The central medical store of a regional health authority keeps its goods on free-standing shelves, and its pickers spend most of the day walking to them.
We invite tenders for low-profile warehouse transport robots that drive under a shelf, lift it and carry it to a picking station.

1. Quantity: 150 robots a year.
2. Payload: 500 kg, shelf included. Its centre may lie 100 mm off the shelf's middle in any direction and 1.0 m above the floor.
3. Shelves: 1.0 m square, with the underside 330 mm above the floor and 900 mm clear between the legs both ways. The robot passes underneath, then raises the shelf's feet at least 25 mm off the floor within 3 s.
4. Turning: on the spot, within a circle of 1.2 m. The shelf must be able to keep its heading while the robot turns beneath it, and to make a quarter turn by itself in 3 s.
5. Travel: at least 1.25 m/s with full load. It stops within 1.8 m when a person appears ahead.
6. Floor: indoor concrete, with joints and cable covers up to 3 mm high. Dust and small goods fall from the shelves.
7. Guidance: printed codes lie on the floor and under the middle of each shelf. The robot reads both while it stands under a shelf.
8. Energy: an 8 h shift, in motion half the time. Our docks have two contacts, 140 and 180 mm above the floor, at 48 V and up to 16 A.
9. Safety: ISO 3691-4, with an emergency stop within reach from the front and from both sides.
10. Mass: at most 200 kg empty, for our mezzanine.
11. Upkeep: our own staff change a drive wheel or the battery with ordinary hand tools.

Every figure will be tested on the first robot before the lot is accepted.

---

**What a tall, off-centre shelf asks**

The payload weighs 4.9 kN. I budget 160 kg for the robot, but my sum of the pieces comes to about 184 kg, so I load every part with 184 kg. Laden, that is 6.7 kN.

A shelf with its centre 1.0 m up limits braking more than the motors do. I choose 0.75 m/s² with a load. From 1.41 m/s, with 0.15 s to react, the robot stops in 1.41²/(2 × 0.75) + 0.15 × 1.41 = 1.54 m. The braking force is 684 × 0.75 = 513 N.

**Grip that grows with the load**

Two drive wheels at mid-length, 600 mm apart, let the robot turn on the spot. Casters carry the corners. The question is how to press the drive wheels down.

Bolted rigidly among four casters, they lose contact in every hollow. Sprung wheels have a fixed grip. The two front casters carry 31% of the laden weight, 2.1 kN. A 63 mm caster wheel needs 0.47 of its load to climb 3 mm, so about 1.0 kN. At a friction of 0.5 the springs would have to press with 2 kN, and the empty robot weighs 1.8 kN. They would lift it.

So each drive wheel shares a rocker with a rear caster. The pivot lies 150 mm behind the wheel and 190 mm ahead of the caster. The two pivots carry 336/486 = 69% of a centred load, and the wheels 190/340 = 56% of that. This gives 2.6 kN on the wheels, or 1.3 kN of grip. With the casters trailing and the robot's own mass a little to the rear, I estimate 42% of the laden weight, 2.8 kN.

The front casters share a beam on a centre pivot. It rests on two polyurethane springs, so it follows the floor and still helps to hold the frame upright.

Each wheel has a 400 W servo with a 20:1 right-angle reducer: 1.27 × 20 × 0.9 = 22.9 N·m rated and 68 N·m peak. On a 90 mm radius the pair pushes with 508 N continuously and 1.5 kN briefly. The reducer's own bearings take 8 kN; the worst wheel load is about 2 kN.

The wheel stands 75 mm outboard of its rocker. The resulting 150 N·m loads the two 6204 pivot bearings, 62 mm apart, with 2.4 kN each way, on top of about 1.7 kN each. That makes 4.1 kN against a static rating near 6.6 kN.

**An open middle for two cameras**

The robot must read the floor and the shelf at the same spot, so two cameras stand back to back on the axis. This rules out a central lifting column or turning spindle.

Four screws joined by a belt would leave the middle open. They need four nuts and thrust bearings, though, and a broken belt would tilt the shelf. I use a crank. A connecting rod turns one torque tube, two tie links turn the second, and four bell cranks raise the platform through four links. Four 30 mm posts guide it.

The 31 mm crank throw and equal 78 mm levers give a 60 mm stroke. The crank stops 15° short of each dead centre, so the platform slows by itself at both ends. The rod's slot in the front wall is long enough for the crank to run right round, should control fail.

Payload and platform need about 5.3 kN. The 750 W servo with a 150:1 reducer gives 8.4 kN at mid-stroke, where its force is least. Raised, the load turns the crank back with only 5,300 × 0.031 × sin 15° = 43 N·m, but from mid-stroke with 164 N·m, or 1.1 N·m at the motor. Its brake must be specified to hold that.

**Turning the shelf**

A slewing ring with a 248 mm bore keeps the view open and carries the tilting load. A 200 W servo drives its outer gear through 30:1 and 150/18, for 129 N·m. A 1 m shelf has an inertia of about 88 kg·m² at the worst offset, so 1 rad/s² takes 88 N·m. At 60°/s a quarter turn lasts 2.6 s.

The 12 mm deck is aluminium and weighs about 8 kg. In steel it would add 15 kg and use up the mass limit. Eight rubber pads carry the shelf, and a green window in the middle serves the upper camera.

**Stacking 300 mm**

The base plate's top lies at 28 mm and the platform's underside at 244 mm, which leaves 216 mm for the linkage. Platform, ring, deck and pads bring the top to 300 mm. Raised, it stands at 360 mm.

**A frame for 150 a year**

At this volume, plate that is laser cut, welded and then machined beats a casting with its patterns. The base and two lengthwise webs are 8 mm S235. The front wall behind the lift drive is 12 mm. The rockers' bearing beds and dowel holes and the guide bores are cut after welding, because welding moves them.

Rockers, beam, torque tubes and platform are S355; pins are 42CrMo4. The black ends are vacuum-formed ABS, which needs only a simple tool for each shape. The cover is one 3 mm aluminium sheet rolled at both shoulders, so it comes off whole.

**Wires beside moving parts**

Electronics lie on two trays above the wheels, power on one side and control on the other. Clear lids keep the harness away from the deck and shed what falls through the gap round it. The deck needs no wires. The platform's four leads hang in loops of 56 mm radius, eight diameters of the thickest.

A scanner in the front slot, two bumper edges and three stop buttons report to a safety controller. It brakes the motors and then cuts their torque.

**Building and reaching it**

The order is frame, caster beam, linkage, lift drive, rockers, platform, trays and deck, battery, then skin. The motors can be run before the cover goes on.

For a wheel, that side is jacked up. The cover comes off with 14 screws and the wheel with six M8, sideways through a notch in the base. For the 14 kg battery, the rear fascia, rear mast and strap come off too. All this needs only hex keys and a jack, but it is slow. I accept this for the low height.

**Against the tender**

- Payload 500 kg: met for lift force, 8.4 kN against 5.3 kN. Stability at 100 mm offset is to be tested; I estimate that a wheel first lifts at 155 mm under way.
- Shelf fit: met. The robot is 300 mm high, of 330 mm, and 753 mm wide over the bumper clamps' screws, of 900 mm.
- Lift: met with a centred load, 30 mm under the feet against 25 mm. Off-centre, tilt from play and flex may take 5 mm at most, which must be worked out. The full stroke takes 2 s at 30 mm/s.
- Turning: met, a circle of about 1,050 mm, of 1,200 mm, and a quarter turn in 2.6 s, of 3 s. The turntable has no end stop and turns back to keep the shelf's heading.
- Speed: met, 1.41 m/s against 1.25 m/s; rolling takes 134 N of the wheels' 508 N.
- Stopping: 1.54 m by calculation, to be tested. It needs a friction of up to 0.4 at the worst offset.
- 3 mm joints: met by calculation with a centred load. Missed from a standstill with the load 100 mm forward: the casters then ask 1.45 kN and the wheels grip with 1.0 kN. The robot needs a run-up. When the wheels slip, the control backs it off by 0.2 m at 0.05 m/s, but only once the two scanners named below watch the rear. On the way forward the wheels' 508 N put in about 100 J, and lifting the front casters' 3.1 kN by 3 mm takes 9 J. It costs 5 s.
- Dust and small goods: missed while the deck is raised, otherwise to be tested. The lids cover the trays, but the linkage has no cover of its own, and small goods can reach it while the deck is raised. A folding guard must be added before release.
- Codes: met in layout; reading is to be tested.
- Shift: missed on one charge if always laden, otherwise to be tested. The battery's 48 × 27 = 1,296 Wh allows 162 W on average. Computer, radio, safety controller and sensors take about 42 W throughout. For the two scanners named below I allow 8 W each, 12 W more than the present one takes. That leaves 216 W for drives, brakes and lamps while the robot moves. Rolling at 2% of the laden weight takes 6,700 × 0.02 × 1.41 = 189 W at the wheels; with 0.9 for the gears and about 0.85 for the motors, that is 247 W. Over 4 h the drives alone lack 124 Wh. So in each shift the control sends the robot to a dock for 15 minutes of its standing time. At 16 A they return 192 Wh; whether starts, lifts, brakes, lamps and an ageing battery ask for more is to be tested. If so, it must dock for longer.
- Docks: met in height and current, with contacts at 140 and 180 mm. They lie 10 mm behind the bumper's face, so the dock's contacts must stand out further than that. The voltage is open, as this pack needs about 54 V to fill. Both must be asked of the buyer; at a fixed 48 V the robot needs a step-up charger.
- ISO 3691-4: missed in detecting people, the rest to be assessed. The three stop buttons face the front and both sides. Four points need care. The standard asks for performance level d in detecting people, and this small scanner reaches only b. Under a carried shelf the side buttons lie about 140 mm inside its edge and the front one about 80 mm; unless the buyer agrees that this is within reach, they need another place. The raised deck leaves a 44 mm gap above the cover, so it is lowered only with the scanner's field clear or slowly by hand. There is no rear scanner, so the robot backs only onto its dock, at up to 0.05 m/s. The front one sees nobody who reaches into the gap from the side or rear, so two larger scanners of level d, on opposite corners, must replace it. Both corners then need a new layout. These scanners look out below the gap and find the person's legs, not the hand; how much the shelf's own legs hide from them must still be checked.
- Mass: not shown yet. My sum leaves 16 kg of the 200 kg, and the cables, the folding guard and the two larger scanners must still be added to it; to be weighed.
- Upkeep: met, with hex keys and a jack that fits the 20 mm gap under the base.

I haven't put the two scanners and the folding guard into the model below, and they hold up its release.

design.py (build123d, millimetres) builds the pieces and their assembly, and ends with product, the parts list, where each made piece names the folder of its shop programs. Its other words: bodies: what moves as one, the first standing still; joins: how the copies of a body hold; joints: a tree, each at 0 in the pose drawn; stops: copies that meet at the end of a range; loops: pins that close a linkage; couples: gears, screws, belts and cables; rolls: how it runs on the floor; cables: drawn only; order: each copy with the way it comes from, and how far; show: about six seconds of the product at work; along: threaded on before the wire is fixed; carries: the load of its use; yearly: how many are made in a year; spec: the ratings, loads, sizes and flows of such a product; drives: what moves each axis; tools: tool points with their payload; unit: two parts of one bought reducer or screw. Part 1 of 5:

FILE: design.py
"""Shelf-lifting warehouse robot for 500 kg: two driven wheels on rockers, a crank lift and a geared turntable.

The front is -y, the wheel axis is x, and the lift stands down.
"""

import math
from functools import cache

from build123d import *


# ---------------------------------------------------------------- skin
WIDTH, NOSE, ROOF = 730, 495, 296  # over the sides, centre to each end, floor to the top cover
SKIN, SHOULDER_R, EDGE_R = 3, 30, 15
CREASE_X, CREASE_Y, FACET = 240, 442, 29  # where the bowed end meets a flat facet, and the facet's angle
SEAM_Y, SIDE_SEAM_Y, SEAM_GAP = 470, 326, 0.8  # the seam between cover and fascia, on the centre line and on the sides
SIDE_DRAFT, TOP_DRAFT = 5, 4  # the fascias leave their forming tool
FASCIA_LOW = 62
OPENING_R = 315
SLOT_LOW, SLOT_HIGH, SLOT_BACK, SLOT_DRAFT, LIP_R = 182, 221, 444, 3, 8
SCANNER_NOTCH, NOTCH_LOW = 68, 150  # 4 clear of the scanner all round, and routed from the front
STATUS_Z, STATUS_WINDOW, STATUS_PLATE, STATUS_LENS, FILM = 107, (24, 33), (70, 42), (40, 46), 0.5
LIGHT_U, LIGHT_Z, LIGHT = 64, 258, (104, 14)  # u runs along a facet, from the crease outward
DIFFUSER, DIFFUSER_SCREW = (124, 24, 7), 56
PANEL_U, PANEL_Z, BUTTON_WINDOW, BUTTON_PLATE = 66, 123, (108, 90), (120, 98, 2)
BUTTON_SPOTS = [(0, -2), (-33, 20), (33, 20), (-33, -24), (33, -24)]
PANEL_HOLE, ISOLATOR_HOLE = 22.3, 30.5  # IEC 60947-5-1
RECESS_Z, RECESS, RECESS_DEPTH, STOP_UP, ISOLATOR_UP = 154, (96, 150), 14, 42, -38
CUP_FLOOR, CUP_GAP = 2, 1  # of the recess and the cups, which stand so far behind the skin
HATCH_Y, HATCH_Z, HATCH, HATCH_GAP = 201, 143, (110, 82), 0.6
FINGER_NOTCH, FINGER_R = (20, 22), 8  # beyond the hatch's rear edge, and high
MAGNET_SPOTS = [(u * 50, v * 30) for u in (1, -1) for v in (1, -1)]
CUP_Y, CUP_Z, CUP_R, CUP_DEPTH = -152, 90, 28, 25
TOP_SCREW_Y, TOP_WASHER = 454, (5.3, 12, 1)
COVER_SCREWS, BLOCK_SCREW = [(316, 241), (303, 37)], (87, 42)  # y, z on each side
FASCIA_SCREWS, RIM_SCREW_Z = [(345, 196), (345, 72)], 67.5
BUMPER_LOW, BUMPER_H, BUMPER_T, BUMPER_END, BUMPER_R, BUMPER_BEVEL = 30, 30, 10, 332, 28, 7
BUMPER_LEAD = (343, 7)  # y and size of the hole for its lead
CLAMP_Y, CLAMP_SCREWS = (314, 348), [(321, 37), (321, 53)]
SHOE_T, SHOE_DEPTH, SHOE_WIDE, SHOE_NARROW, SHOE_ANGLE, SHOE_SCREW = 2, 27, 124, 86, 26, 18
BLOCK_Y, BLOCK, BLOCK_LIP = 99, (22, 38, 22), 4
WHEEL_NOTCH, SILL_H, TRIM_T = 156, 14, 1.5

# ---------------------------------------------------------------- turntable
DECK_LOW, DECK_T, DECK_R, DECK_BORE_R = 280, 12, 306, 105
DECK_DOWEL, DECK_DOWEL_ANGLE, DECK_SLOT = (6, 20), 22.5, 8  # half of each dowel stands in the slewing gear
PAD_T, PAD_R, PAD_INNER_R, PAD_SEAM, PADS, PAD_SCREW_R, PAD_SLEEVE = 8, 308, 215, 20, 8, 270, 6
RING_T, RING_R, TAB_SCREW_R, DECK_SCREW_R = 4, 214, 226, 171
DISC_R, DISC_T, DISC_SINK, WINDOW_R, WINDOW_T = 145, 6, 7, 52, 3
DISC_SCREWS = [(u * 114, v * 52) for u in (1, -1) for v in (1, -1)]
MODULE, GEAR_TEETH, PINION_TEETH, BACKLASH = 2.5, 150, 18, 0.15  # the backlash of the pair, half of it off each gear's teeth
SLEW_H, SLEW_RING_H, SLEW_BORE_R, RACE_R, SLEW_SCREW_R = 25, 22, 124, 157, 139
SLEW_DOWEL, SLEW_SLOT = (8, 20), 10  # half of each dowel stands in the inner ring
PINION_LOW, PINION_W, PINION_BORE, PINION_KEY, PINION_RECESS = 257, 22, 16, 5, 5
ZERO_R, ZERO_ANGLE, ZERO_PLUG, ZERO_GAP = 225, 105, 16, 2.5
GUARD_W, GUARD_GAP, GUARD_FOOT, GUARD_SCREW = 92, 3, 4, (38, 4)

# ---------------------------------------------------------------- frame
GROUND_GAP, PLATE, HEAVY, SHEET = 20, 8, 12, 3
WEB_X, WEB_TOP, WEB_WINDOW_Z, WEB_WINDOWS, WEB_WINDOW_R = 140, 170, 96, {-48: (164, 84), 162: (76, 84)}, 16
FRONT_WALL_Y, FRONT_WALL_TOP, REAR_WALL_Y, WALL_CAP = -274, 250, 260, (52, 236)  # the cap's width and its underside
ROD_SLOT = 22
OUTRIGGER_Y, OUTRIGGER_X, OUTRIGGER_LOW, RIBS_Y, RIB_TOP = 264, (285, 346), 66, (80, 216), 72
RIM_TOP, RIM_STEP_U = 73.5, 120
POST_Y, POST_TOP, POST_FLANGE = (292, 356), 255, 30
STOP_STAND, SWITCH_STAND, STAND_OVER = (50, 22), (24, 36, 36), 22  # they bear a blow of 300 N on a stop button
CAMERA_HOLE_R, CASTER_HOLE_R, MOTOR_VENT, FRONT_VENT = 55, 66, (110, 150), (200, 56)
MAST_Y, MAST_W, MAST_FOOT, MAST_SCREW = 421, 110, 465, (46, 448)

# ---------------------------------------------------------------- running gear
WHEEL_R, WHEEL_W, TRACK, HUB_R, HUB_WEB = 90, 50, 600, 75, (15, 27)
WHEEL_PILOT, WHEEL_SCREW_R, WHEEL_RATIO = 30, 28, 20
ROCKER_X, PIVOT_Y, PIVOT_Z, ARM_T, BOSS_R, SWING = 225, 150, 70, 20, 26, 3
NECK_H = 36  # a rocker arm's top above its gearbox pad, where the arm turns down to the pivot
REAR_CASTER_Y, BEAM_Y, FRONT_CASTER_X = 340, -336, 200
CASTER_H, CASTER_R, TRAIL, CASTER_PLATE, CASTER_SCREW = 85, 31.5, 22, (100, 85, 8), (40, 30)
GEARBOX, GEARBOX_SCREW, GEARBOX_DOWEL = 90, 30, 32
PIVOT_D, PIVOT_SHOULDER, BEARING = 25, 24, (20, 47, 14)  # 6204
SEAT_T, SEAT_R, SEAT_FOOT, SEAT_SCREW, SEAT_DOWEL, SEAT_PLAY = 20, 31, (108, 14), 45, 22, 0.1
SEAT_BED, BED_DEPTH = (63, 114), 0.5  # one pass of a face mill in the welded base, under each rocker's seats
BUFFER_R, ROCKER_REACH, BUFFER_HIGH, BUFFER_LOW = 10, 90, 40, 8
ROLL_SPRING, BEAM_REACH, SPRING_PRELOAD = (40, 32), 110, 0.5  # diameter and free height; 880 N/mm, so 440 N m at full swing
BEAM_SWING, BEAM_FOOT = 2, (50, 78)  # a foot of the beam lands on the base while the base's corner is still 6 off the floor

# ---------------------------------------------------------------- lift
STROKE, LEVER, LINK_Y, SHAFT_Z, LINK_L = 60, 78, 150, 125, 125
CRANK_THROW, CRANK_Y, CRANK_X, CRANK_R, CRANK_T, CRANK_BORE = 31, -348, 47, 45, 20, 25
LIFT_FLANGE, CRANK_SCREW_R, FLANGE_RECESS, FLANGE_PIN = (80, 5), 31.5, (40, 6), 6  # ISO 9409-1-63: M6 threads, a 40 H7 recess and a 6 H7 pin hole
CRANK_SPIGOT, CRANK_SINK = (FLANGE_RECESS[0] - 0.02, 5), 6.5
DIAMOND_L, DIAMOND_HEAD, DIAMOND_LAND, DIAMOND_WAIST = 16, 7, 1.5, 5  # the crank's locating pin
DIAMOND_SEAT, DIAMOND_VENT = 10.5, 3  # its bore, and the hole through which it is driven out
LIFT_RATIO, TURN_RATIO = 150, 30
LEVER_X, ROD_X, EYE_R, HUB_BOSS_R = 118, 77, 16, 30
PIN_D, PIN_HEAD, WASHER_T, BUSH_D = 16, (22, 4), 3, 18
END_PLAY = 0.6  # on each side of a link and of a torque tube, for the scatter of plate and welds
CLIP = (12, 23, 1.3)  # DIN 6799: groove, outside, thickness
BALL_JOINT = (17, 30, 14, 10)  # GE 17: bore, outside, inner and outer width
TUBE_D, TUBE_BORE, TUBE_BUSH = 40, 24, (22, 25, 20, 1.5)
STUB_FLANGE, STUB_L, STUB_SCREW_R = (56, 6), 30, 20
GUIDE_Y, GUIDE_D, GUIDE_PLAY, GUIDE_SEAT, GUIDE_L = 68, 30, 0.1, 25, 100
GUIDE_BLOCK, GUIDE_BUSH, GUIDE_FLANGE, HORN_W = (45, 35), 34, (42, 2), 65  # the block's side and height; the bush's outside and flange
POST_BOSS_H, REST_T = 24, 5
EAR_R, RING_SEAT_R, SEAT_SKIM, PLATFORM_HOLD = 26, 161, 1, (100, 146)
LIFT_FOOT, LIFT_FOOT_SCREWS = 14, [(u, v) for u in (25, -17, -59) for v in (35, -35)]
TURN_PILOT, TURN_SCREW_R = 50, 35

# ---------------------------------------------------------------- electrics
TRAY_X, TRAY_L, TRAY_LOW, TRAY_LIP, TRAY_SCREW_X = (205, 356), 570, 195, 18, (295, 332)
LID_T, LID_SPACER, LID_SCREW_X, LID_SCREW_Y = 2, 70, (215, 345), (-278, 0, 278)
LID_STUD = (5.5, 2.5, 8.5, 2.4)  # DIN 923 M4: shoulder and head, each across and high
UNIT_X, UNIT_L, UNIT_H, EAR_T, EAR_SCREW = 283, 104, 32, 2, 58
POWER_Y = {"lift": -217, "right": -155, "bus": -93, "left": -31, "turn": 31, "converter": 93, "contactor": 155, "fuse": 217}
CONTROL_Y = {"safety": -205, "computer": 58, "radio": 167, "charge": 231}
CHOPPER_SPOT = (320, 186)
IO_Y, IO_BOARD, IO_SCREW, IO_LIFT, BOARD_T = -83, (120, 130), (55, 60), 10, 1.6
IO_PLUGS = {"right light": (22, -52), "left light": (36, -52), "status": (50, -28), "zero": (50, 23),
            "supply": (40, 52), "drivers": (24, 52), "safety": (10, 52), "computer": (-7, 52), "radio": (-24, 52), "charge": (-50, 34)}
LIGHT_PLUG, STATUS_PLUG, RING_LIGHT_PLUG = (34, 0), (0, -14), (0, 36)
BATTERY, BATTERY_Y, STRAP_W, STRAP_T, STRAP_SCREW_X, FOAM_T = (270, 142, 220), 341, 36, 2, 150, 3
FOAM_FREE, BATTERY_STOP, BATTERY_STOP_X = 4.5, (36, 20), 95
BRIDGE_Z, BRIDGE_X, BRIDGE_W, BRIDGE_SCREW = 120, (60, 90), 56, (79, 16)
CAMERA, CAMERA_EAR, CAMERA_SCREW, RING_LIGHT, RING_LIGHT_SCREW = (40, 34), 4, (26, 12), (45, 14), 15
SCANNER, SCANNER_LOW = (60, 60, 26), 127
SCANNER_PITCH, SCANNER_UP, SCANNER_THREAD = 51, 24.4, 2.8  # the two blind M3 threads in the back of a SICK TiM: apart, above its foot, deep
STATUS_BOARD, STATUS_SCREW, STATUS_SPACER = (48, 38), 18, 55
DOCK_Z, DOCK_BLOCK, DOCK_SCREW, DOCK_SPACER = 160, (64, 100, 18), (22, 42), 45
CONTACT, CONTACT_PITCH, CONTACT_SCREW = (48, 24, 5), 40, 15
DUCT, DUCT_Y, DUCT_SCREWS, DUCT_TONGUE = (260, 64, 15), -272, (-100, 0, 120), (90, 128)
TIE_SLOT, TRAY_TIES = (8, 3), range(-225, 226, 45)
SPEAKER_Y, SPEAKER_SCREW, GYRO_Y, GYRO_SCREW = -140, 30, 135, 26
SOCKET_X, SOCKET_Y, SOCKET_W, SOCKET_SCREW = -338, 190, 60, (-321, 18)

# ---------------------------------------------------------------- cables and what holds them
HEAVY_CORE, FEED_CABLE = 6.5, 7.5  # one core of 10 mm2; two of 2.5 mm2
LIFT_CABLE, TRAVEL_CABLE, TURN_CABLE = 11, 9, 7  # screened, four cores of 2.5, 1.5 and 0.75 mm2
SCANNER_CABLE, DATA_CABLE = 6, 5  # twelve cores; screened pairs, or one core of 4 mm2, or two of 1 mm2
SIGNAL_CABLE, THIN_CABLE = 4, 3  # up to four cores of 0.34 mm2, or one of 1.5 mm2; coax and lamp leads
TIE_HOLE, TIE_STUD, TIE_RISE, TIE_BAND = 6.5, (6.7, 6), 7, (4, 1.2)  # a push-mount tie holds its cable's axis so far off the face
RAIL_Y, RAIL_W, RAIL_TOP, RAIL_TIE_X = -78, 62, 98, 40
RAIL_LANES = {"right": -100, "speaker": -84, "upper camera": -70, "lower camera": -56}  # y of each cable on the rail
RISERS, RISER_TIE_Z = {"left": -16, "turn": 28, "speaker": -29, "upper camera": -16, "lower camera": -3, "gyro": 140}, 155  # y of each cable that climbs a web
LOOP_R, LOOP_LOW, LOOP_TIES_Z = 56, 50, (148, 162)  # the loops that ride the lift bend at 8 diameters of the thickest
LOOPS_X = {"turn": 58, "encoder": 46, "brake": -46, "zero": -58}
LOOP_EXITS = {"turn": (188, 149), "encoder": (200, 161), "brake": (200, 161), "zero": (188, 149)}  # z along the rear wall, and then along the web
WALL_EAR, WALL_TIE_X, WEB_TIE_Y = (30, 210), 115, 205  # the ear's width and top
HANGER_W, HANGER_LOW, HANGER_SCREW, HANGER_RISERS, HANGER_TIE_Z = 136, 138, (30, 150), {"turn": 0, "encoder": 13, "brake": -13}, 168
GYRO_LEAD_Y, GYRO_TIES_X, DUCT_TIES_X = 185, (-25, -95), (50, 95)

# ---------------------------------------------------------------- fits and threads
RUN, TIGHT, PIVOT_GRIP, TYRE_GRIP = 0.05, 0.03, 0.04, 0.24  # off a shaft that runs; on a pin that is pressed in; on a pivot pin; on a hub for its tyre
PIN_GRIP = 0.05  # on the crank pin and the guide posts, which only their fit keeps in
LEAD_IN = 0.5
EDGE_BREAK = 0.3  # the chamfer on cut edges of base plate, cover, deck and deck ring that a hand meets
PITCH = {3: 0.5, 4: 0.7, 5: 0.8, 6: 1, 8: 1.25, 10: 1.5}
CLEAR = {3: 3.4, 4: 4.5, 5: 5.5, 6: 6.6, 8: 9, 10: 11}
WIDE = {4: 5.5, 5: 6.6}  # screw holes in the skin, which take up the scatter of the welded frame
CLINCH = {4: (5.4, 7.9), 5: (6.4, 8.7)}  # self-clinching nuts: shank and body
KEYWAY = {5: (3, 2.3)}  # DIN 6885: depth in the shaft and in the hub

# ---------------------------------------------------------------- worked out
SIDES = (1, -1)
CORNERS = [(u, v) for u in SIDES for v in SIDES]
X, Y, Z = Vector(1, 0, 0), Vector(0, 1, 0), Vector(0, 0, 1)
UP, DOWN = (Align.CENTER, Align.CENTER, Align.MIN), (Align.CENTER, Align.CENTER, Align.MAX)
CUT, FLIP = Mode.SUBTRACT, Rot(180, 0, 0)


def sin(degrees):
    return math.sin(math.radians(degrees))


def cos(degrees):
    return math.cos(math.radians(degrees))


def tan(degrees):
    return math.tan(math.radians(degrees))


def polar(radius, count, start=0.0):
    return [(radius * cos(start + k * 360 / count), radius * sin(start + k * 360 / count)) for k in range(count)]


def at(point, normal, across=None):
    """A place whose z runs along the normal. On an upright face its y points up."""
    normal = Vector(normal)
    return Location(Plane(origin=point, z_dir=normal, x_dir=across or (X if abs(normal.Z) > 0.9 else Z.cross(normal))))


def facet(side, u, z, out=0.0):
    """A place on the front facet of that side, so far out from the fascia's face."""
    normal = Vector(side * sin(FACET), -cos(FACET), 0)
    return at(Vector(side * (CREASE_X + u * cos(FACET)), u * sin(FACET) - CREASE_Y, z) + normal * out, normal)


def flank(side, y, z, out=0.0):
    """A place on the robot's side; beyond the seam it follows the fascia's draft."""
    past = abs(y) - SIDE_SEAM_Y
    lean = math.copysign(SIDE_DRAFT, y) if past > 0 else 0
    normal = Vector(side * cos(lean), sin(lean), 0)
    return at(Vector(side * (WIDTH / 2 - max(past, 0) * tan(SIDE_DRAFT)), y, z) + normal * out, normal)


HALF, BASE_TOP = WIDTH / 2, GROUND_GAP + PLATE
ENDS = [Rot(0, 0, 0), Rot(0, 0, 180)]
NOSE_R = (CREASE_X**2 + (NOSE - CREASE_Y) ** 2) / (2 * (NOSE - CREASE_Y))
SEAM_X = HALF - 5  # the seam's arc ends here and runs straight down the side
SEAM_R = (SEAM_X**2 + (SEAM_Y - SIDE_SEAM_Y) ** 2) / (2 * (SEAM_Y - SIDE_SEAM_Y))
RIM_R = (CREASE_X * sin(FACET) - (NOSE - CREASE_Y) * cos(FACET)) / (1 - cos(FACET))  # the arc that runs smoothly into both facets
WEB_OUT = WEB_X + PLATE
DECK_TOP, PLATFORM_TOP = DECK_LOW + DECK_T, DECK_LOW - SLEW_H
PLATFORM_FACE = PLATFORM_TOP + SEAT_SKIM  # the plate as rolled, round the slewing ring's milled seat
PLATFORM_LOW = PLATFORM_FACE - HEAVY
BOSS_LOW = PLATFORM_LOW - POST_BOSS_H
GUIDE_X, GUIDE_TOP = WEB_OUT + GUIDE_BLOCK[0] / 2, BOSS_LOW - REST_T - GUIDE_FLANGE[1]
PINION_Y = MODULE * (GEAR_TEETH + PINION_TEETH) / 2
REACH = math.sqrt(LEVER**2 - (STROKE / 2) ** 2)
LEVER_DOWN = -math.degrees(math.asin(STROKE / 2 / LEVER))
SHAFTS_Y = [-LINK_Y - REACH, LINK_Y - REACH]
LOW_PIN_Z, TIE_Z, ROD_Z = SHAFT_Z - STROKE / 2, SHAFT_Z - REACH, SHAFT_Z + REACH
TOP_PIN_Z = LOW_PIN_Z + LINK_L
CRANK_DOWN = math.degrees(math.acos(STROKE / 2 / CRANK_THROW))
CRANK_Z = ROD_Z - CRANK_THROW * sin(CRANK_DOWN)
ROD_Y = (CRANK_Y + STROKE / 2, SHAFTS_Y[1] + STROKE / 2)
ROD_HOLDS = [(45, 0), (ROD_Y[1] - ROD_Y[0] - 45, 0)]
EYE_OUT = HEAVY / 2 + END_PLAY + WASHER_T  # from the middle of a link to the face of its lever
LINK_X, DRIVE_ARMS_X = LEVER_X - EYE_OUT, (ROD_X - EYE_OUT - HEAVY, ROD_X + EYE_OUT)
LINK_GRIP, ROD_GRIP = 2 * HEAVY + WASHER_T + 2 * END_PLAY, 2 * (HEAVY + EYE_OUT) + END_PLAY  # from a pin's head to its groove
TUBE_HALF = WEB_X - TUBE_BUSH[3] - END_PLAY
PAD_TOP, GEARBOX_TOP = CASTER_H + HEAVY, WHEEL_R + GEARBOX / 2
BED_Z, BEAM_Z = BASE_TOP - BED_DEPTH, PIVOT_Z + BED_DEPTH
ROCKER_LAND = BASE_TOP + BUFFER_HIGH + (ROCKER_REACH + BUFFER_R) * tan(SWING)  # an arm's underside meets its buffer at full swing
BEAM_LAND = BASE_TOP + ROLL_SPRING[1] - SPRING_PRELOAD
TRAY_TOP, BATTERY_TOP = TRAY_LOW + SHEET, BASE_TOP + BATTERY[2]
LID_LOW = TRAY_TOP + LID_SPACER
FIXED_LEG_Y = REAR_WALL_Y - TIE_RISE
MOVING_LEG_Y = FIXED_LEG_Y - 2 * LOOP_R
HANGER_FACE = MOVING_LEG_Y - TIE_RISE

# ---------------------------------------------------------------- places that several pieces share
PIVOTS = [at((side * ROCKER_X, PIVOT_Y, PIVOT_Z), X) for side in SIDES] + [at((0, BEAM_Y, BEAM_Z), Y)]
SEATS = [pivot * Rot(0, turn, 0) * Pos(0, 0, PIVOT_SHOULDER) for pivot in PIVOTS for turn in (0, 180)]
SEAT_SPOTS, SEAT_DOWELS = ([tuple((seat * Pos(u * reach, 0, SEAT_T / 2)).position)[:2] for seat in SEATS for u in SIDES] for reach in (SEAT_SCREW, SEAT_DOWEL))
BEDS = [tuple((seat * Pos(0, 0, SEAT_T / 2)).position)[:2] for seat in SEATS[:4]]
CASTERS = [Pos(side * ROCKER_X, REAR_CASTER_Y) for side in SIDES] + [Pos(side * FRONT_CASTER_X, BEAM_Y) for side in SIDES]
HIGH_BUFFERS = [(side * ROCKER_X, PIVOT_Y + ROCKER_REACH) for side in SIDES]
ROLL_SPRINGS = [(side * BEAM_REACH, BEAM_Y) for side in SIDES]
LOW_BUFFER_Y = PIVOT_Y + BUFFER_R - (GEARBOX_TOP - GEARBOX - BASE_TOP - BUFFER_LOW) / tan(SWING)
LOW_BUFFERS = [(side * ROCKER_X, LOW_BUFFER_Y) for side in SIDES]
GUIDES = [(u * GUIDE_X, v * GUIDE_Y) for u, v in CORNERS]
PLATFORM_HOLDS = [(u * PLATFORM_HOLD[0], v * PLATFORM_HOLD[1]) for u, v in CORNERS]
CRANK_DOWEL, *FLANGE_THREADS = polar(CRANK_SCREW_R, 8)
CRANK_SCREWS = FLANGE_THREADS[:3] + FLANGE_THREADS[4:]  # the crank pin covers the fourth thread
TURN_SCREWS = [(u, PINION_Y + v) for u, v in polar(TURN_SCREW_R, 4, 45)]
GUARD_SPOTS = [(side * GUARD_SCREW[0], PINION_Y + GUARD_SCREW[1]) for side in SIDES]
SLEW_SCREWS, SLEW_DOWELS = polar(SLEW_SCREW_R, 8, 22.5), polar(SLEW_SCREW_R, 2)
DECK_SCREWS, DECK_DOWELS = polar(DECK_SCREW_R, 8), polar(DECK_SCREW_R, 2, DECK_DOWEL_ANGLE)
PAD_SCREWS, TAB_SCREWS = polar(PAD_SCREW_R, 2 * PADS, 90 / PADS), polar(TAB_SCREW_R, PADS)
ZERO_SPOT = polar(ZERO_R, 1, ZERO_ANGLE)[0]
SHOES = [(end * Pos(0, RIM_R - NOSE, BASE_TOP) * Rot(0, 0, turn) * Pos(0, -RIM_R), SHOE_NARROW if turn else SHOE_WIDE) for turn in (0, SHOE_ANGLE, -SHOE_ANGLE) for end in ENDS]
SHOE_SPOTS = [tuple((place * Pos(u * width / 3, SHOE_SCREW)).position)[:2] for place, width in SHOES for u in SIDES]
BLOCK_SPOTS = [(u * (HALF - SKIN - BLOCK[0] + 7), v * BLOCK_Y) for u, v in CORNERS]
CUPS = [flank(side, CUP_Y, CUP_Z, -SKIN - CUP_GAP) for side in SIDES]
RECESS_AT = facet(1, PANEL_U, RECESS_Z, -SKIN - CUP_GAP)
MAST_SPOTS = [(u * MAST_SCREW[0], -v * MAST_SCREW[1]) for v, u in CORNERS]
BRIDGE_SPOTS = [(u * BRIDGE_SCREW[0], v * BRIDGE_SCREW[1]) for u, v in CORNERS]
RAIL_SPOTS = [(x, RAIL_Y + y) for x, y in BRIDGE_SPOTS]
HANGER_SPOTS = [(u * HANGER_SCREW[0], HANGER_SCREW[1]) for u in SIDES]
SCANNER_SCREWS = [(u * SCANNER_PITCH / 2, SCANNER_LOW + SCANNER_UP) for u in SIDES]
STRAP_SPOTS = [(u * STRAP_SCREW_X, BATTERY_Y + v * 9) for u, v in CORNERS]
SPEAKER_SPOTS = [(u * SPEAKER_SCREW, SPEAKER_Y + v * SPEAKER_SCREW) for u, v in CORNERS]
GYRO_SPOTS = [(u * GYRO_SCREW, GYRO_Y) for u in SIDES]
SOCKET_SPOTS = [(SOCKET_SCREW[0], SOCKET_Y + v * SOCKET_SCREW[1]) for v in SIDES]
TRAY_SPOTS = [(x, v * OUTRIGGER_Y) for x in TRAY_SCREW_X for v in SIDES]
LID_SPOTS = [(x, y) for x in LID_SCREW_X for y in LID_SCREW_Y]
LID_STUD_SPOT = (LID_SCREW_X[0], 0)  # the one that lies under the deck
LID_SCREWS = [spot for spot in LID_SPOTS if spot != LID_STUD_SPOT]
CHOPPER_SPOTS = [(CHOPPER_SPOT[0], CHOPPER_SPOT[1] + v * EAR_SCREW) for v in SIDES]
POWER_SPOTS = [(UNIT_X + u * EAR_SCREW, y) for y in POWER_Y.values() for u in SIDES]
CONTROL_SPOTS = [(-UNIT_X + u * EAR_SCREW, y) for y in CONTROL_Y.values() for u in SIDES]
IO_SPOTS = [(-UNIT_X + u * IO_SCREW[0], IO_Y + v * IO_SCREW[1]) for u, v in CORNERS]
DOCK_SPOTS = [(u * DOCK_SCREW[0], v * DOCK_SCREW[1]) for u, v in CORNERS]
CONTACT_SPOTS = [(u * CONTACT_SCREW, v * CONTACT_PITCH / 2) for u, v in CORNERS]
DUCT_SPOTS = [(x, FRONT_WALL_Y - HEAVY / 2) for x in DUCT_SCREWS]

# Cable ties by the copy that carries them: the cable's diameter, and a place on the face whose x runs along the cable.
LOOP_D = {"turn": TURN_CABLE, "encoder": DATA_CABLE, "brake": SIGNAL_CABLE, "zero": SIGNAL_CABLE}
LEAD_D = {"left": TRAVEL_CABLE, "right": TRAVEL_CABLE, "turn": TURN_CABLE, "upper camera": DATA_CABLE, "lower camera": DATA_CABLE, "speaker": SIGNAL_CABLE, "gyro": SIGNAL_CABLE}
TIES = {
    "Base plate-1": [(SIGNAL_CABLE, at((x, GYRO_LEAD_Y, BASE_TOP), Z)) for x in GYRO_TIES_X],
    **{f"Web-{k}": [(LEAD_D[lead], at((side * WEB_OUT, RISERS[lead], RISER_TIE_Z), X * side, Z)) for lead in leads]
       + [(LOOP_D[loop], at((side * WEB_OUT, WEB_TIE_Y, LOOP_EXITS[loop][1]), X * side)) for loop, x in LOOPS_X.items() if x * side > 0]
       for k, side, leads in ((1, 1, ("left", "turn")), (2, -1, ("speaker", "upper camera", "lower camera", "gyro")))},
    "Rear wall-1": [(LOOP_D[loop], at((x, REAR_WALL_Y, z), -Y, Z)) for loop, x in LOOPS_X.items() for z in LOOP_TIES_Z]
    + [(LOOP_D[loop], at((math.copysign(WALL_TIE_X, x), REAR_WALL_Y, LOOP_EXITS[loop][0]), -Y)) for loop, x in LOOPS_X.items()],
    "Loop hanger-1": [(LOOP_D[loop], at((x, HANGER_FACE, z), Y, Z)) for loop, x in LOOPS_X.items() for z in LOOP_TIES_Z]
    + [(LOOP_D[loop], at((x, HANGER_FACE, HANGER_TIE_Z), Y, Z)) for loop, x in HANGER_RISERS.items()],
    "Cable rail-1": [(LEAD_D[lead], at((-RAIL_TIE_X, y, RAIL_TOP), Z)) for lead, y in RAIL_LANES.items()]
    + [(TRAVEL_CABLE, at((RAIL_TIE_X, RAIL_LANES["right"], RAIL_TOP), Z)), (SIGNAL_CABLE, at((0, RAIL_LANES["speaker"], RAIL_TOP), Z))],
    "Cable duct-1": [(LIFT_CABLE, at((x, CRANK_Y, FRONT_WALL_TOP + STRAP_T), Z)) for x in DUCT_TIES_X],
}
TIE_SPOTS = {host: [place for _, place in ties] for host, ties in TIES.items()}
WEB_TIES = sorted({(place.position.Y, place.position.Z) for place in TIE_SPOTS["Web-1"] + TIE_SPOTS["Web-2"]})


# ================================================================ features
def hole(d, depth, *places):
    """Round holes from each place down its z."""
    with Locations(*places or [(0, 0, 0)]):
        Cylinder(d / 2, depth, align=DOWN, mode=CUT)


def fitted(d, depth, *places, both_ends=True):
    """Bores for fits, with a lead-in at the mouth and at the far end."""
    hole(d, depth, *places)
    with Locations(*places, *[place * Pos(0, 0, -depth) * FLIP for place in places if both_ends]):
        Cone(d / 2, d / 2 + LEAD_IN, LEAD_IN, align=DOWN, mode=CUT)


def blind_thread(size, depth, *places):
    """Tapped holes, their core drilled three pitches deeper."""
    hole(size, depth, *places)
    hole(size - PITCH[size], depth + 3 * PITCH[size], *places)


def countersunk(size, depth, *places):
    """Clearance holes with the seat of an ISO 10642 head."""
    hole(CLEAR[size], depth, *places)
    with Locations(*places):
        Cone(size / 2, 1.12 * size, 0.62 * size, align=DOWN, mode=CUT)


def level(spots, z):
    return [Pos(x, y, z) for x, y in spots]


def window(size, radius, depth, *places):
    """Rounded openings from each place down its z."""
    with BuildSketch(*[Plane(place) for place in places]) as opening:
        RectangleRounded(*size, radius)
    extrude(opening.sketch, amount=-depth, mode=CUT)


def turned(*points):
    """The half section of a round piece about z, from (radius, z) points."""
    with BuildSketch(Plane.XZ) as section:
        Polygon(*points, align=None)
    return section.sketch


def strip(points, thickness, plane):
    """The section of bent sheet along points on its middle line, with an inside radius of one thickness."""
    with BuildSketch(plane) as section:
        with BuildLine() as middle:
            FilletPolyline(*points, radius=1.5 * thickness)
        ways = [(Vector(b) - Vector(a)).normalized() for a, b in zip(points, points[1:])]
        sweep(Edge.make_line(*[Vector(points[0]) + ways[0].cross(Z) * side * thickness / 2 for side in SIDES]), middle.wire())
    return section.sketch


def web(a, a_radius, b, b_radius):
    """The four corners of the web between two round bosses, where its edges touch them."""
    a, b = Vector(a), Vector(b)
    turn = math.degrees(math.acos((a_radius - b_radius) / (b - a).length))
    left, right = ((b - a).normalized().rotate(Axis.Z, side * turn) for side in SIDES)
    return [a + right * a_radius, b + right * b_radius, b + left * b_radius, a + left * a_radius]


def gear_outline(teeth):
    """Involute teeth of 20 degrees; the first points along x."""
    pitch_r = MODULE * teeth / 2
    base_r, root_r, tip_r = pitch_r * cos(20), pitch_r - 1.25 * MODULE, pitch_r + MODULE

    def flank_point(radius, side, tooth):
        roll = math.acos(min(base_r / radius, 1))
        half = (math.pi * MODULE - BACKLASH) / (4 * pitch_r) + tan(20) - math.radians(20) - math.tan(roll) + roll
        return polar(radius, 1, tooth * 360 / teeth + side * math.degrees(half))[0]

    start = max(base_r, root_r)
    radii = [start + (tip_r - start) * k**1.5 / 8 for k in range(5)]
    edges = []
    for tooth in range(teeth):
        for side in SIDES:
            edges.append(Edge.make_spline([Vector(flank_point(r, side, tooth)) for r in radii]))
            if start > root_r:
                edges.append(Edge.make_line(flank_point(root_r, side, tooth), flank_point(start, side, tooth)))
        edges.append(Edge.make_line(flank_point(tip_r, -1, tooth), flank_point(tip_r, 1, tooth)))
        edges.append(Edge.make_line(flank_point(root_r, 1, tooth), flank_point(root_r, -1, tooth + 1)))
    return Face(Wire(edges))


# ================================================================ skin
def seam_y(x):
    """How far from the wheel axis the seam lies at this x."""
    return SEAM_Y - SEAM_R + math.sqrt(SEAM_R**2 - min(abs(x), SEAM_X) ** 2)


def shoulder_cut():
    """What the seam takes off the cover's shoulder at +x, +y, square to the sheet."""
    sections = []
    for angle in range(0, 91, 10):
        out = Vector(sin(angle), 0, cos(angle))
        middle = Vector(HALF - SHOULDER_R, 0, ROOF - SHOULDER_R) + out * (SHOULDER_R - SKIN / 2)
        near = seam_y(HALF - SHOULDER_R + SHOULDER_R * sin(angle)) - SEAM_GAP
        sections.append(Wire.make_polygon([middle + out * r + Y * y for r, y in ((-5, near), (5, near), (5, NOSE), (-5, NOSE))]))
    return Solid.make_loft(sections)


def make_top_cover():
    """Top and both sides from one sheet, rolled at the shoulders."""
    flat, end = HALF - SHOULDER_R, SIDE_SEAM_Y - SEAM_GAP
    corner = seam_y(flat) - SEAM_GAP
    with BuildPart() as cover:
        with BuildSketch(Plane.XZ):
            with Locations((flat, ROOF - SHOULDER_R)):
                Circle(SHOULDER_R)
                Circle(SHOULDER_R - SKIN, mode=CUT)
                Rectangle(SHOULDER_R, SHOULDER_R, align=Align.MIN, mode=Mode.INTERSECT)
        extrude(amount=-corner - 5)
        add(shoulder_cut(), mode=CUT)
        with BuildSketch(Plane.XY.offset(ROOF)):
            with BuildLine():
                Polyline((0, SEAM_Y - SEAM_GAP), (0, 0), (flat, 0), (flat, corner))
                RadiusArc((flat, corner), (0, SEAM_Y - SEAM_GAP), -SEAM_R)
            make_face()
        extrude(amount=-SKIN)
        with BuildSketch(Plane.YZ.offset(HALF)):
            low, rest, notch = BASE_TOP + 0.5, BASE_TOP + BLOCK_LIP, CLAMP_Y[0] - 1
            near, far = (BLOCK_Y + side * (BLOCK[1] / 2 + 1) for side in (-1, 1))
            Polygon((0, low), (near, low), (near, rest), (far, rest), (far, low), (notch, low), (notch, FASCIA_LOW), (end, FASCIA_LOW),
                    (end, ROOF - SHOULDER_R), (0, ROOF - SHOULDER_R), align=None)
            with Locations(*COVER_SCREWS, BLOCK_SCREW):
                Circle(WIDE[5] / 2, mode=CUT)
        extrude(amount=-SKIN)
        mirror(about=Plane.XZ)
        mirror(about=Plane.YZ)
        hole(2 * OPENING_R, SKIN, (0, 0, ROOF))
        hole(WIDE[5], SKIN, *[(0, side * TOP_SCREW_Y, ROOF) for side in SIDES])
        hole(2 * CUP_R, SKIN, *[flank(side, CUP_Y, CUP_Z) for side in SIDES])
        window([size + 2 * HATCH_GAP for size in HATCH], 4 + HATCH_GAP, SKIN, flank(-1, HATCH_Y, HATCH_Z))
        window((2 * FINGER_NOTCH[0], FINGER_NOTCH[1]), FINGER_R, SKIN, flank(-1, HATCH_Y + HATCH[0] / 2, HATCH_Z))
    return cover.part


@cache
def end_body(inset, low, back):
    """The solid front end, so far inside the fascia's face, from z = low up and from y = -back forward."""
    radius, centre = NOSE_R - inset, NOSE_R - NOSE
    reach = CREASE_X * sin(FACET) + (CREASE_Y + centre) * cos(FACET) - inset
    turn = FACET - math.degrees(math.acos(reach / radius))
    crease = Vector(radius * sin(turn), centre - radius * cos(turn))
    side = flank(1, -SIDE_SEAM_Y - 1, 0, -inset).position
    corner = Axis(crease, (cos(FACET), sin(FACET), 0)).intersect(Plane(flank(1, -SIDE_SEAM_Y - 1, 0, -inset)))
    rear = Vector(side.X - (side.Y + back) * tan(SIDE_DRAFT), -back)
    left = [Vector(-p.X, p.Y) for p in (rear, corner, crease)]
    with BuildPart() as body:
        with BuildSketch(Plane.XY.offset(low)):
            with BuildLine():
                ThreePointArc(left[-1], (0, inset - NOSE), crease)
                Polyline(crease, corner, rear, *left)
            make_face()
        extrude(amount=ROOF + 30 - low)
        fall = SEAM_R * tan(TOP_DRAFT)
        with BuildSketch(Plane.YZ):
            Polygon((SEAM_R - SEAM_Y, 0), (3 * SEAM_R - SEAM_Y, 0), (3 * SEAM_R - SEAM_Y, ROOF - inset - fall), (SEAM_R - SEAM_Y, ROOF - inset + fall), align=None)
        revolve(axis=Axis((0, SEAM_R - SEAM_Y, 0), Z), mode=Mode.INTERSECT)
        fillet([e for e in body.edges() if e.center().Z > ROOF - 20 and abs(e.center().X) > HALF - 10], SHOULDER_R - inset)
        forward = [e for e in body.edges() if e.bounding_box().max.Y < -back - 1 and e.bounding_box().max.Z > low + 1]
        fillet([e for e in forward if e.bounding_box().min.Z > low + 1 or abs(e.center().X) > HALF - 10], EDGE_R - inset)
    return body.part


def scanner_slot(inset):
    """The groove that the scanner looks through: round lips and a flat back, so that it tapers out at both ends."""
    face, deep = NOSE_R - inset + 0.2, NOSE - SLOT_BACK + 15
    low, high, rise = SLOT_LOW - inset, SLOT_HIGH + inset, deep * tan(SLOT_DRAFT)
    with BuildPart() as slot:
        with BuildSketch(Plane.YZ.shift_origin((0, NOSE_R - NOSE, 0))) as section:
            Polygon((face - deep, low + rise), (face, low), (face, low - 20), (face + 10, low - 20), (face + 10, high + 20), (face, high + 20),
                    (face, high), (face - deep, high - rise), align=None)
            fillet([v for v in section.vertices() if abs(v.X - face) < 0.01 and low - 1 < v.Y < high + 1], LIP_R - inset)
        revolve(axis=Axis((0, NOSE_R - NOSE, 0), Z))
        with Locations((0, inset - SLOT_BACK, 0)):
            Box(WIDTH, 100, ROOF, align=(Align.CENTER, Align.MAX, Align.MIN), mode=Mode.INTERSECT)
    return slot.part


def fascia_shell(slotted):
    """A formed end, trimmed at the seam, with its screw holes."""
    with BuildPart() as shell:
        add(end_body(0, FASCIA_LOW, SIDE_SEAM_Y - 10))
        if slotted:
            add(scanner_slot(0), mode=CUT)
        add(fascia_room(slotted), mode=CUT)
        hole(2 * SEAM_R, 2.5 * SHOULDER_R, (0, SEAM_R - SEAM_Y, ROOF + SHOULDER_R))
        split(bisect_by=Plane.XZ.offset(SIDE_SEAM_Y))
        hole(WIDE[5], 3 * SKIN, *[flank(side, -y, z, SKIN) for side in SIDES for y, z in FASCIA_SCREWS])
        hole(WIDE[4], 3 * SKIN, *[facet(side, PANEL_U, RIM_SCREW_Z, SKIN) for side in SIDES])
    return shell.part


@cache
def fascia_room(slotted):
    """The inside of a fascia, which is also the shape of its forming tool."""
    with BuildPart() as room:
        add(end_body(SKIN, FASCIA_LOW - 20, SIDE_SEAM_Y - 20))
        if slotted:
            add(scanner_slot(SKIN), mode=CUT)
    return room.part


def make_front_fascia():
    with BuildPart() as fascia:
        add(fascia_shell(True))
        window(LIGHT, 4, 3 * SKIN, *[facet(side, LIGHT_U, LIGHT_Z, SKIN) for side in SIDES])
        window(BUTTON_WINDOW, 4, 3 * SKIN, facet(-1, PANEL_U, PANEL_Z, SKIN))
        window(RECESS, 4, 3 * SKIN, facet(1, PANEL_U, RECESS_Z, SKIN))
        window(STATUS_WINDOW, 4, 3 * SKIN, at((0, -NOSE - 1, STATUS_Z), -Y))
        window((SCANNER_NOTCH, SLOT_HIGH - 3 - NOTCH_LOW), 8, NOSE - MAST_Y, at((0, -NOSE - 1, (SLOT_HIGH - 3 + NOTCH_LOW) / 2), -Y))
    return fascia.part


def make_rear_fascia():
    with BuildPart() as fascia:
        add(fascia_shell(False))
        window([size + 4 for size in DOCK_BLOCK[:2]], 7, 3 * SKIN, at((0, -NOSE - 1, DOCK_Z), -Y))  # for the charge contacts
    return fascia.part


def make_hatch():
    """Steel, so that the magnets of its frame hold it."""
    with BuildPart() as hatch:
        with BuildSketch():
            RectangleRounded(*HATCH, 4)
        extrude(amount=SKIN)
    return hatch.part


def make_hatch_frame():
    """Open behind the finger notch, so that a fingertip hooks under the hatch"""
    with BuildPart() as frame:
        with BuildSketch():
            RectangleRounded(HATCH[0] + 36, HATCH[1] + 24, 6)
            RectangleRounded(HATCH[0] - 24, HATCH[1] - 12, 6, mode=CUT)
            Rectangle(HATCH[0], FINGER_NOTCH[1] + 6, align=(Align.MAX, Align.CENTER), mode=CUT)
        extrude(amount=SHEET)
        hole(6.1, SHEET, *level(MAGNET_SPOTS, SHEET))
    return frame.part


def make_button_plate():
    with BuildPart() as plate:
        with BuildSketch():
            RectangleRounded(*BUTTON_PLATE[:2], 4)
        extrude(amount=BUTTON_PLATE[2])
        hole(PANEL_HOLE, BUTTON_PLATE[2], *level(BUTTON_SPOTS, BUTTON_PLATE[2]))
    return plate.part


def make_switch_recess():
    """Lines a window of the fascia. The stop button and the main switch clamp it to their stand, so that the battery's cables stay with the frame."""
    with BuildPart() as recess:
        with BuildSketch():
            RectangleRounded(RECESS[0] + 20, RECESS[1] + 9, 6)
        extrude(amount=-SKIN)
        with BuildSketch():
            RectangleRounded(RECESS[0] + 2 * SKIN, RECESS[1] + 2 * SKIN, 4 + SKIN)
        extrude(amount=-RECESS_DEPTH - CUP_FLOOR)
        window(RECESS, 4, RECESS_DEPTH, Pos())
        with Locations((0, 0, -RECESS_DEPTH)):
            Box(RECESS[0], 4, 3, align=UP)  # rib between the two switches
        hole(PANEL_HOLE, CUP_FLOOR, (0, STOP_UP, -RECESS_DEPTH))
        hole(ISOLATOR_HOLE, CUP_FLOOR, (0, ISOLATOR_UP, -RECESS_DEPTH))
    return recess.part


def make_stop_cup():
    """Its stop button clamps it to a stand behind the cover's round opening, so that the cover lifts off without wires."""
    bore, back = PANEL_HOLE / 2, -CUP_DEPTH - CUP_FLOOR
    with BuildPart() as cup:
        revolve(turned((bore, back), (CUP_R - 1, back), (CUP_R + SKIN, 0), (CUP_R, 0), (CUP_R - 4, -CUP_DEPTH), (bore, -CUP_DEPTH)), Axis.Z)
    return cup.part


def make_diffuser():
    """Its bar stands through the fascia; the lamps lie in the pocket behind."""
    with BuildPart() as diffuser:
        with BuildSketch():
            RectangleRounded(*DIFFUSER[:2], 6)
        extrude(amount=-DIFFUSER[2])
        with BuildSketch():
            RectangleRounded(LIGHT[0] - 0.8, LIGHT[1] - 0.8, 4)
        extrude(amount=SKIN + 1)
        window((LIGHT[0] - 2, LIGHT[1] + 2), 4, 4, at((0, 0, -DIFFUSER[2]), -Z))
        hole(3, DIFFUSER[2], *[(u * DIFFUSER_SCREW, 0, 0) for u in SIDES])
    return diffuser.part


def film(size, radius, opening=None):
    """Bowed to this inside radius; the bow's apex is the origin."""
    with BuildPart() as sheet:
        with BuildSketch(Plane.XY.offset(-size[1] / 2)):
            with Locations((0, radius)):
                Circle(radius + FILM)
                Circle(radius, mode=CUT)
        extrude(amount=size[1])
        with BuildSketch(Plane.XZ):
            RectangleRounded(*size, 5)
            if opening:
                RectangleRounded(*opening, 4, mode=CUT)
        extrude(amount=5, both=True, mode=Mode.INTERSECT)
    return sheet.part


def make_status_plate():
    """Lies on the fascia, round the status lamps."""
    return film(STATUS_PLATE, NOSE_R, STATUS_WINDOW)


def make_status_lens():
    """Closes the status window from behind."""
    return film(STATUS_LENS, NOSE_R - SKIN - FILM)


def rim_point(side, out):
    """Where the rim's arc, so far out from the fascia's face, runs into a facet."""
    return Vector(side * (RIM_R + out) * sin(FACET), RIM_R - NOSE - (RIM_R + out) * cos(FACET))


def rim_corner(side, out, x):
    """Where that facet reaches x."""
    start = rim_point(1, out)
    return Vector(side * x, start.Y + (x - start.X) * tan(FACET))


def make_bumper():
    """Rubber safety edge, taped to the rim from end to end. It is bought with both corners moulded to shape, so that its chamber isn't kinked there.
    Its underside slopes up from the shoes, and leaves their edges in view."""
    with BuildPart() as bumper:
        with BuildLine() as path:
            for side in SIDES:
                FilletPolyline(rim_point(side, -SKIN), rim_corner(side, -SKIN, HALF - SKIN), (side * (HALF - SKIN), -BUMPER_END), radius=BUMPER_R)
            ThreePointArc(rim_point(1, -SKIN), (0, SKIN - NOSE), rim_point(-1, -SKIN))
        with BuildSketch(Plane.XZ.offset(BUMPER_END)) as section:
            with Locations((HALF - SKIN, 0)):
                Rectangle(BUMPER_T, BUMPER_H, align=Align.MIN)
            chamfer(section.vertices().group_by(Axis.X)[-1].sort_by(Axis.Y)[0], BUMPER_BEVEL)
            fillet(section.vertices().group_by(Axis.X)[-1], 5)
            with Locations((HALF - SKIN + BUMPER_T / 2, BUMPER_H / 2)):
                SlotOverall(BUMPER_H - 10, 4, rotation=90, mode=CUT)  # the switching chamber
        sweep(path=path.wire())
    return bumper.part


def make_bumper_clamp():
    """Screwed to the corner post, its lip over the bumper's end. The origin lies between its screws."""
    near, far = (y - CLAMP_SCREWS[0][0] for y in CLAMP_Y)
    step, top = BUMPER_END - 1 - CLAMP_SCREWS[0][0], BUMPER_T + 2.5
    with BuildPart() as clamp:
        with BuildSketch():
            with Locations((near, 0)):
                RectangleRounded(far - near, BUMPER_H + 2, 2, align=(Align.MIN, Align.CENTER))
        extrude(amount=top)
        with Locations((step, 0, 0)):
            Box(far, 2 * BUMPER_H, BUMPER_T, align=(Align.MIN, Align.CENTER, Align.MIN), mode=CUT)
        hole(CLEAR[4], top, *[(0, z - BUMPER_LOW - BUMPER_H / 2, top) for _, z in CLAMP_SCREWS])
    return clamp.part

def shoe(width):
    """A bright lip under the bumper. It ends at the fascia's face, which is the origin, so that the safety edge is squeezed by 7 before steel touches."""
    with BuildPart() as lip:
        with BuildSketch():
            with Locations((0, SHOE_DEPTH)):
                RectangleRounded(width, 2 * SHOE_DEPTH, 3, align=(Align.CENTER, Align.MAX))
            with Locations((0, RIM_R)):
                Circle(RIM_R, mode=Mode.INTERSECT)
        extrude(amount=SHOE_T)
        hole(CLEAR[4], SHOE_T, *[(u * width / 3, SHOE_SCREW, SHOE_T) for u in SIDES])
    return lip.part


def make_middle_shoe():
    return shoe(SHOE_WIDE)


def make_corner_shoe():
    return shoe(SHOE_NARROW)


def make_skin_block():
    """The cover's side rests on its lip and is screwed to its face, which is x = 0. Two threads, so that it serves ahead of the wheel and behind it."""
    depth, length, height = BLOCK
    with BuildPart() as block:
        with BuildSketch(Plane.XZ):
            Polygon((-depth, 0), (SKIN + TRIM_T, 0), (SKIN + TRIM_T, BLOCK_LIP), (0, BLOCK_LIP), (0, height), (-depth, height), align=None)
        extrude(amount=length / 2, both=True)
        hole(CLEAR[6], height, (7 - depth, 0, height))
        hole(5, depth, *[at((0, v * (BLOCK_Y - BLOCK_SCREW[0]), BLOCK_SCREW[1] - BASE_TOP), X) for v in SIDES])
    return block.part


def make_sill_trim():
    """Rubber, on the cover's lower edge, where the base is notched for a wheel. The cover's face is x = 0."""
    with BuildPart() as trim:
        with BuildSketch(Plane.XZ) as section:
            with Locations((-SKIN / 2, GROUND_GAP)):
                Rectangle(SKIN + 2 * TRIM_T, SILL_H, align=(Align.CENTER, Align.MIN))
            fillet(section.vertices().group_by(Axis.Y)[0], 2)
            with Locations((-SKIN / 2, BASE_TOP + 0.5)):
                Rectangle(SKIN, SILL_H, align=(Align.CENTER, Align.MIN), mode=CUT)
        extrude(amount=WHEEL_NOTCH / 2 - 1, both=True)
    return trim.part


# ================================================================ turntable
def make_deck():
    """One of the slewing gear's dowels places it, in a round hole. The other only clocks it, in a slot along their line, so that their distance may stray by 1."""
    dowel = DECK_DOWEL[0] + TIGHT
    with BuildPart() as deck:
        Cylinder(DECK_R, DECK_T, align=UP)
        hole(2 * DECK_BORE_R, DECK_T, (0, 0, DECK_T))
        hole(2 * DISC_R, DISC_SINK, (0, 0, DECK_T))
        hole(4, DECK_T, *level(PAD_SCREWS + TAB_SCREWS + DISC_SCREWS, DECK_T))
        hole(CLEAR[6], DECK_T, *level(DECK_SCREWS, DECK_T))
        hole(11, 3, *level(DECK_SCREWS, DECK_T))
        fitted(dowel, DECK_T, Pos(*DECK_DOWELS[0]) * FLIP, both_ends=False)
        with BuildSketch():
            with Locations(DECK_DOWELS[1]):
                SlotOverall(DECK_SLOT, dowel, rotation=DECK_DOWEL_ANGLE)
        extrude(amount=DECK_T, mode=CUT)
        chamfer(deck.edges(Select.LAST).group_by(Axis.Z)[0], LEAD_IN)
        hole(ZERO_PLUG, DECK_T, *level([ZERO_SPOT], DECK_T))
    return deck.part


def make_zero_plug():
    """Steel, flush in the deck: the zero switch senses it and not the aluminium round it"""
    with BuildPart() as plug:
        Cylinder(ZERO_PLUG / 2 - RUN, DECK_T, align=UP)
        chamfer(plug.edges().filter_by(GeomType.CIRCLE), LEAD_IN)
    return plug.part


def make_deck_ring():
    """The bright ring inside the pads, held by a tab in each seam."""
    with BuildPart() as ring:
        with BuildSketch():
            Circle(RING_R)
            with PolarLocations(TAB_SCREW_R - 7, PADS):
                SlotOverall(30, PAD_SEAM - 6)
            Circle(DISC_R, mode=CUT)
        extrude(amount=RING_T)
        hole(11, RING_T, *level(DECK_SCREWS, RING_T))
        hole(CLEAR[4], RING_T, *level(TAB_SCREWS, RING_T))
    return ring.part


def make_pad():
    """One of eight, about the turntable's axis and along x."""
    half = 180 / PADS
    apex = PAD_SEAM / 2 / sin(half)
    with BuildPart() as pad:
        with BuildSketch():
            Circle(PAD_R)
            Circle(PAD_INNER_R, mode=CUT)
            Polygon((apex, 0), (apex + PAD_R, -PAD_R * tan(half)), (apex + PAD_R, PAD_R * tan(half)), align=None, mode=Mode.INTERSECT)
        extrude(amount=PAD_T)
        fillet(pad.edges().filter_by(Axis.Z), 2)
        screws = level([polar(PAD_SCREW_R, 1, side * half / 2)[0] for side in SIDES], PAD_T)
        hole(PAD_SLEEVE, PAD_T, *screws)
        hole(9, PAD_T / 2, *screws)
    return pad.part


def make_centre_disc():
    with BuildPart() as disc:
        Cylinder(DISC_R - 0.5, DISC_T, align=UP)
        hole(2 * WINDOW_R, DISC_T, (0, 0, DISC_T))
        hole(CLEAR[4], DISC_T, *level(DISC_SCREWS, DISC_T))
    return disc.part


def make_camera_window():
    """Green filter, cemented under the centre disc."""
    with BuildPart() as pane:
        Cylinder(WINDOW_R + 10, WINDOW_T, align=UP)
    return pane.part


def make_pinion():
    with BuildPart() as pinion:
        extrude(gear_outline(PINION_TEETH), amount=PINION_W, dir=Z)
        fitted(PINION_BORE, PINION_W, FLIP, both_ends=False)
        hole(24, PINION_RECESS, (0, 0, PINION_W))
        Box(PINION_BORE / 2 + KEYWAY[PINION_KEY][1], PINION_KEY, PINION_W, align=(Align.MIN, Align.CENTER, Align.MIN), mode=CUT)
    return pinion.part


def make_pinion_guard():
    """Closes both nips of the mesh, which the lift raises above the cover. The origin is the turntable's axis"""
    pinion, gear = (MODULE * (teeth / 2 + 1) + GUARD_GAP for teeth in (PINION_TEETH, GEAR_TEETH))
    with BuildPart() as guard:
        with BuildSketch() as foot:
            with Locations((0, PINION_Y)):
                RectangleRounded(GUARD_W, 2 * (pinion + SKIN + 1), 8)
        extrude(amount=GUARD_FOOT)
        with BuildSketch():
            Circle(gear + SKIN)
            add(foot.sketch, mode=Mode.INTERSECT)
            with Locations((0, PINION_Y)):
                Circle(pinion + SKIN)
        extrude(amount=SLEW_RING_H)
        hole(2 * pinion, SLEW_H, (0, PINION_Y, SLEW_H))
        hole(2 * gear, SLEW_H, (0, 0, SLEW_H))
        hole(CLEAR[4], GUARD_FOOT, *level(GUARD_SPOTS, GUARD_FOOT))
    return guard.part


# ================================================================ frame
def make_base_plate():
    with BuildPart() as base:
        with BuildSketch(Plane.XY.offset(GROUND_GAP)) as plan:
            with BuildLine():
                Polyline(rim_point(1, -SKIN), rim_corner(1, -SKIN, HALF), (HALF, 0), (-HALF, 0), rim_corner(-1, -SKIN, HALF), rim_point(-1, -SKIN))
                ThreePointArc(rim_point(1, -SKIN), (0, SKIN - NOSE), rim_point(-1, -SKIN))
            make_face()
            mirror(about=Plane.XZ)
            fillet([v for v in plan.vertices() if abs(v.X) > HALF - 1 and abs(v.Y) > 1], 26)
            Circle(CAMERA_HOLE_R, mode=CUT)
            with Locations(*CASTERS):
                Circle(CASTER_HOLE_R, mode=CUT)
            with Locations(*[(side * HALF, 0) for side in SIDES]):  # a wheel comes off to the side
                RectangleRounded(WIDTH - TRACK + WHEEL_W + 8, WHEEL_NOTCH, 8, mode=CUT)
            with Locations(*[(side * (ROCKER_X + 10), -160) for side in SIDES]):  # the motors cool through these
                RectangleRounded(*MOTOR_VENT, 20, mode=CUT)
            with Locations((0, SHAFTS_Y[0])):
                RectangleRounded(*FRONT_VENT, 20, mode=CUT)
            with Locations((0, BATTERY_Y)):
                RectangleRounded(BATTERY[0] - 60, BATTERY[1] - 46, 20, mode=CUT)
            with Locations((0, SPEAKER_Y)):
                Circle(SPEAKER_SCREW - 2, mode=CUT)
        extrude(amount=PLATE)
        with BuildSketch(Plane.XY.offset(BASE_TOP)):
            with Locations(*BEDS):
                SlotOverall(SEAT_BED[1], SEAT_BED[0], rotation=90)
        extrude(amount=-BED_DEPTH, mode=CUT)
        fitted(6 - TIGHT, PLATE, *level(SEAT_DOWELS[:8], BED_Z), *level(SEAT_DOWELS[8:], BASE_TOP), both_ends=False)
        hole(8, PLATE, *level(SEAT_SPOTS + ROLL_SPRINGS, BASE_TOP))
        hole(TIE_HOLE, PLATE, *TIE_SPOTS["Base plate-1"])
        hole(6, PLATE, *level(HIGH_BUFFERS + LOW_BUFFERS + BLOCK_SPOTS + MAST_SPOTS, BASE_TOP))
        hole(5, PLATE, *level(BRIDGE_SPOTS + RAIL_SPOTS + STRAP_SPOTS + SOCKET_SPOTS, BASE_TOP))
        hole(4, PLATE, *level(SHOE_SPOTS + SPEAKER_SPOTS + GYRO_SPOTS + CHOPPER_SPOTS, BASE_TOP))
    return base.part


def make_web():
    """One of the two lengthwise plates that carry the lift's torque tubes. Each of its two horns takes a guide block."""
    back, cheek = REAR_WALL_Y + PLATE, FRONT_WALL_Y + WALL_CAP[0] + 6
    knee = cheek + 45
    with BuildPart() as plate:
        with BuildSketch(Plane.YZ) as side:
            Polygon((FRONT_WALL_Y, BASE_TOP), (back, BASE_TOP), (back, WEB_TOP), (knee, WEB_TOP), (cheek, FRONT_WALL_TOP), (FRONT_WALL_Y, FRONT_WALL_TOP), align=None)
            with Locations(*[(v * GUIDE_Y, GUIDE_TOP) for v in SIDES]):
                Rectangle(HORN_W, GUIDE_TOP - WEB_TOP, align=(Align.CENTER, Align.MAX))
            fillet([v for v in side.vertices() if abs(v.Y - WEB_TOP) < 1 and v.X < back - 1], 10)
            for y, size in WEB_WINDOWS.items():  # for cables
                with Locations((y, WEB_WINDOW_Z)):
                    RectangleRounded(*size, WEB_WINDOW_R, mode=CUT)
        extrude(amount=PLATE)
        fitted(TUBE_BUSH[0], PLATE, *[at((PLATE, y, SHAFT_Z), X) for y in SHAFTS_Y])
        hole(5, PLATE, *[at((PLATE, y + u, SHAFT_Z + v), X) for y in SHAFTS_Y for u, v in polar(STUB_SCREW_R, 4, 45)])
        hole(12, PLATE, *[at((PLATE, -LINK_Y, LOW_PIN_Z + rise), X) for rise in (0, STROKE)])  # M12 x 1, for the limit switches
        hole(TIE_HOLE, PLATE, *[at((PLATE, y, z), X) for y, z in WEB_TIES])
    return plate.part
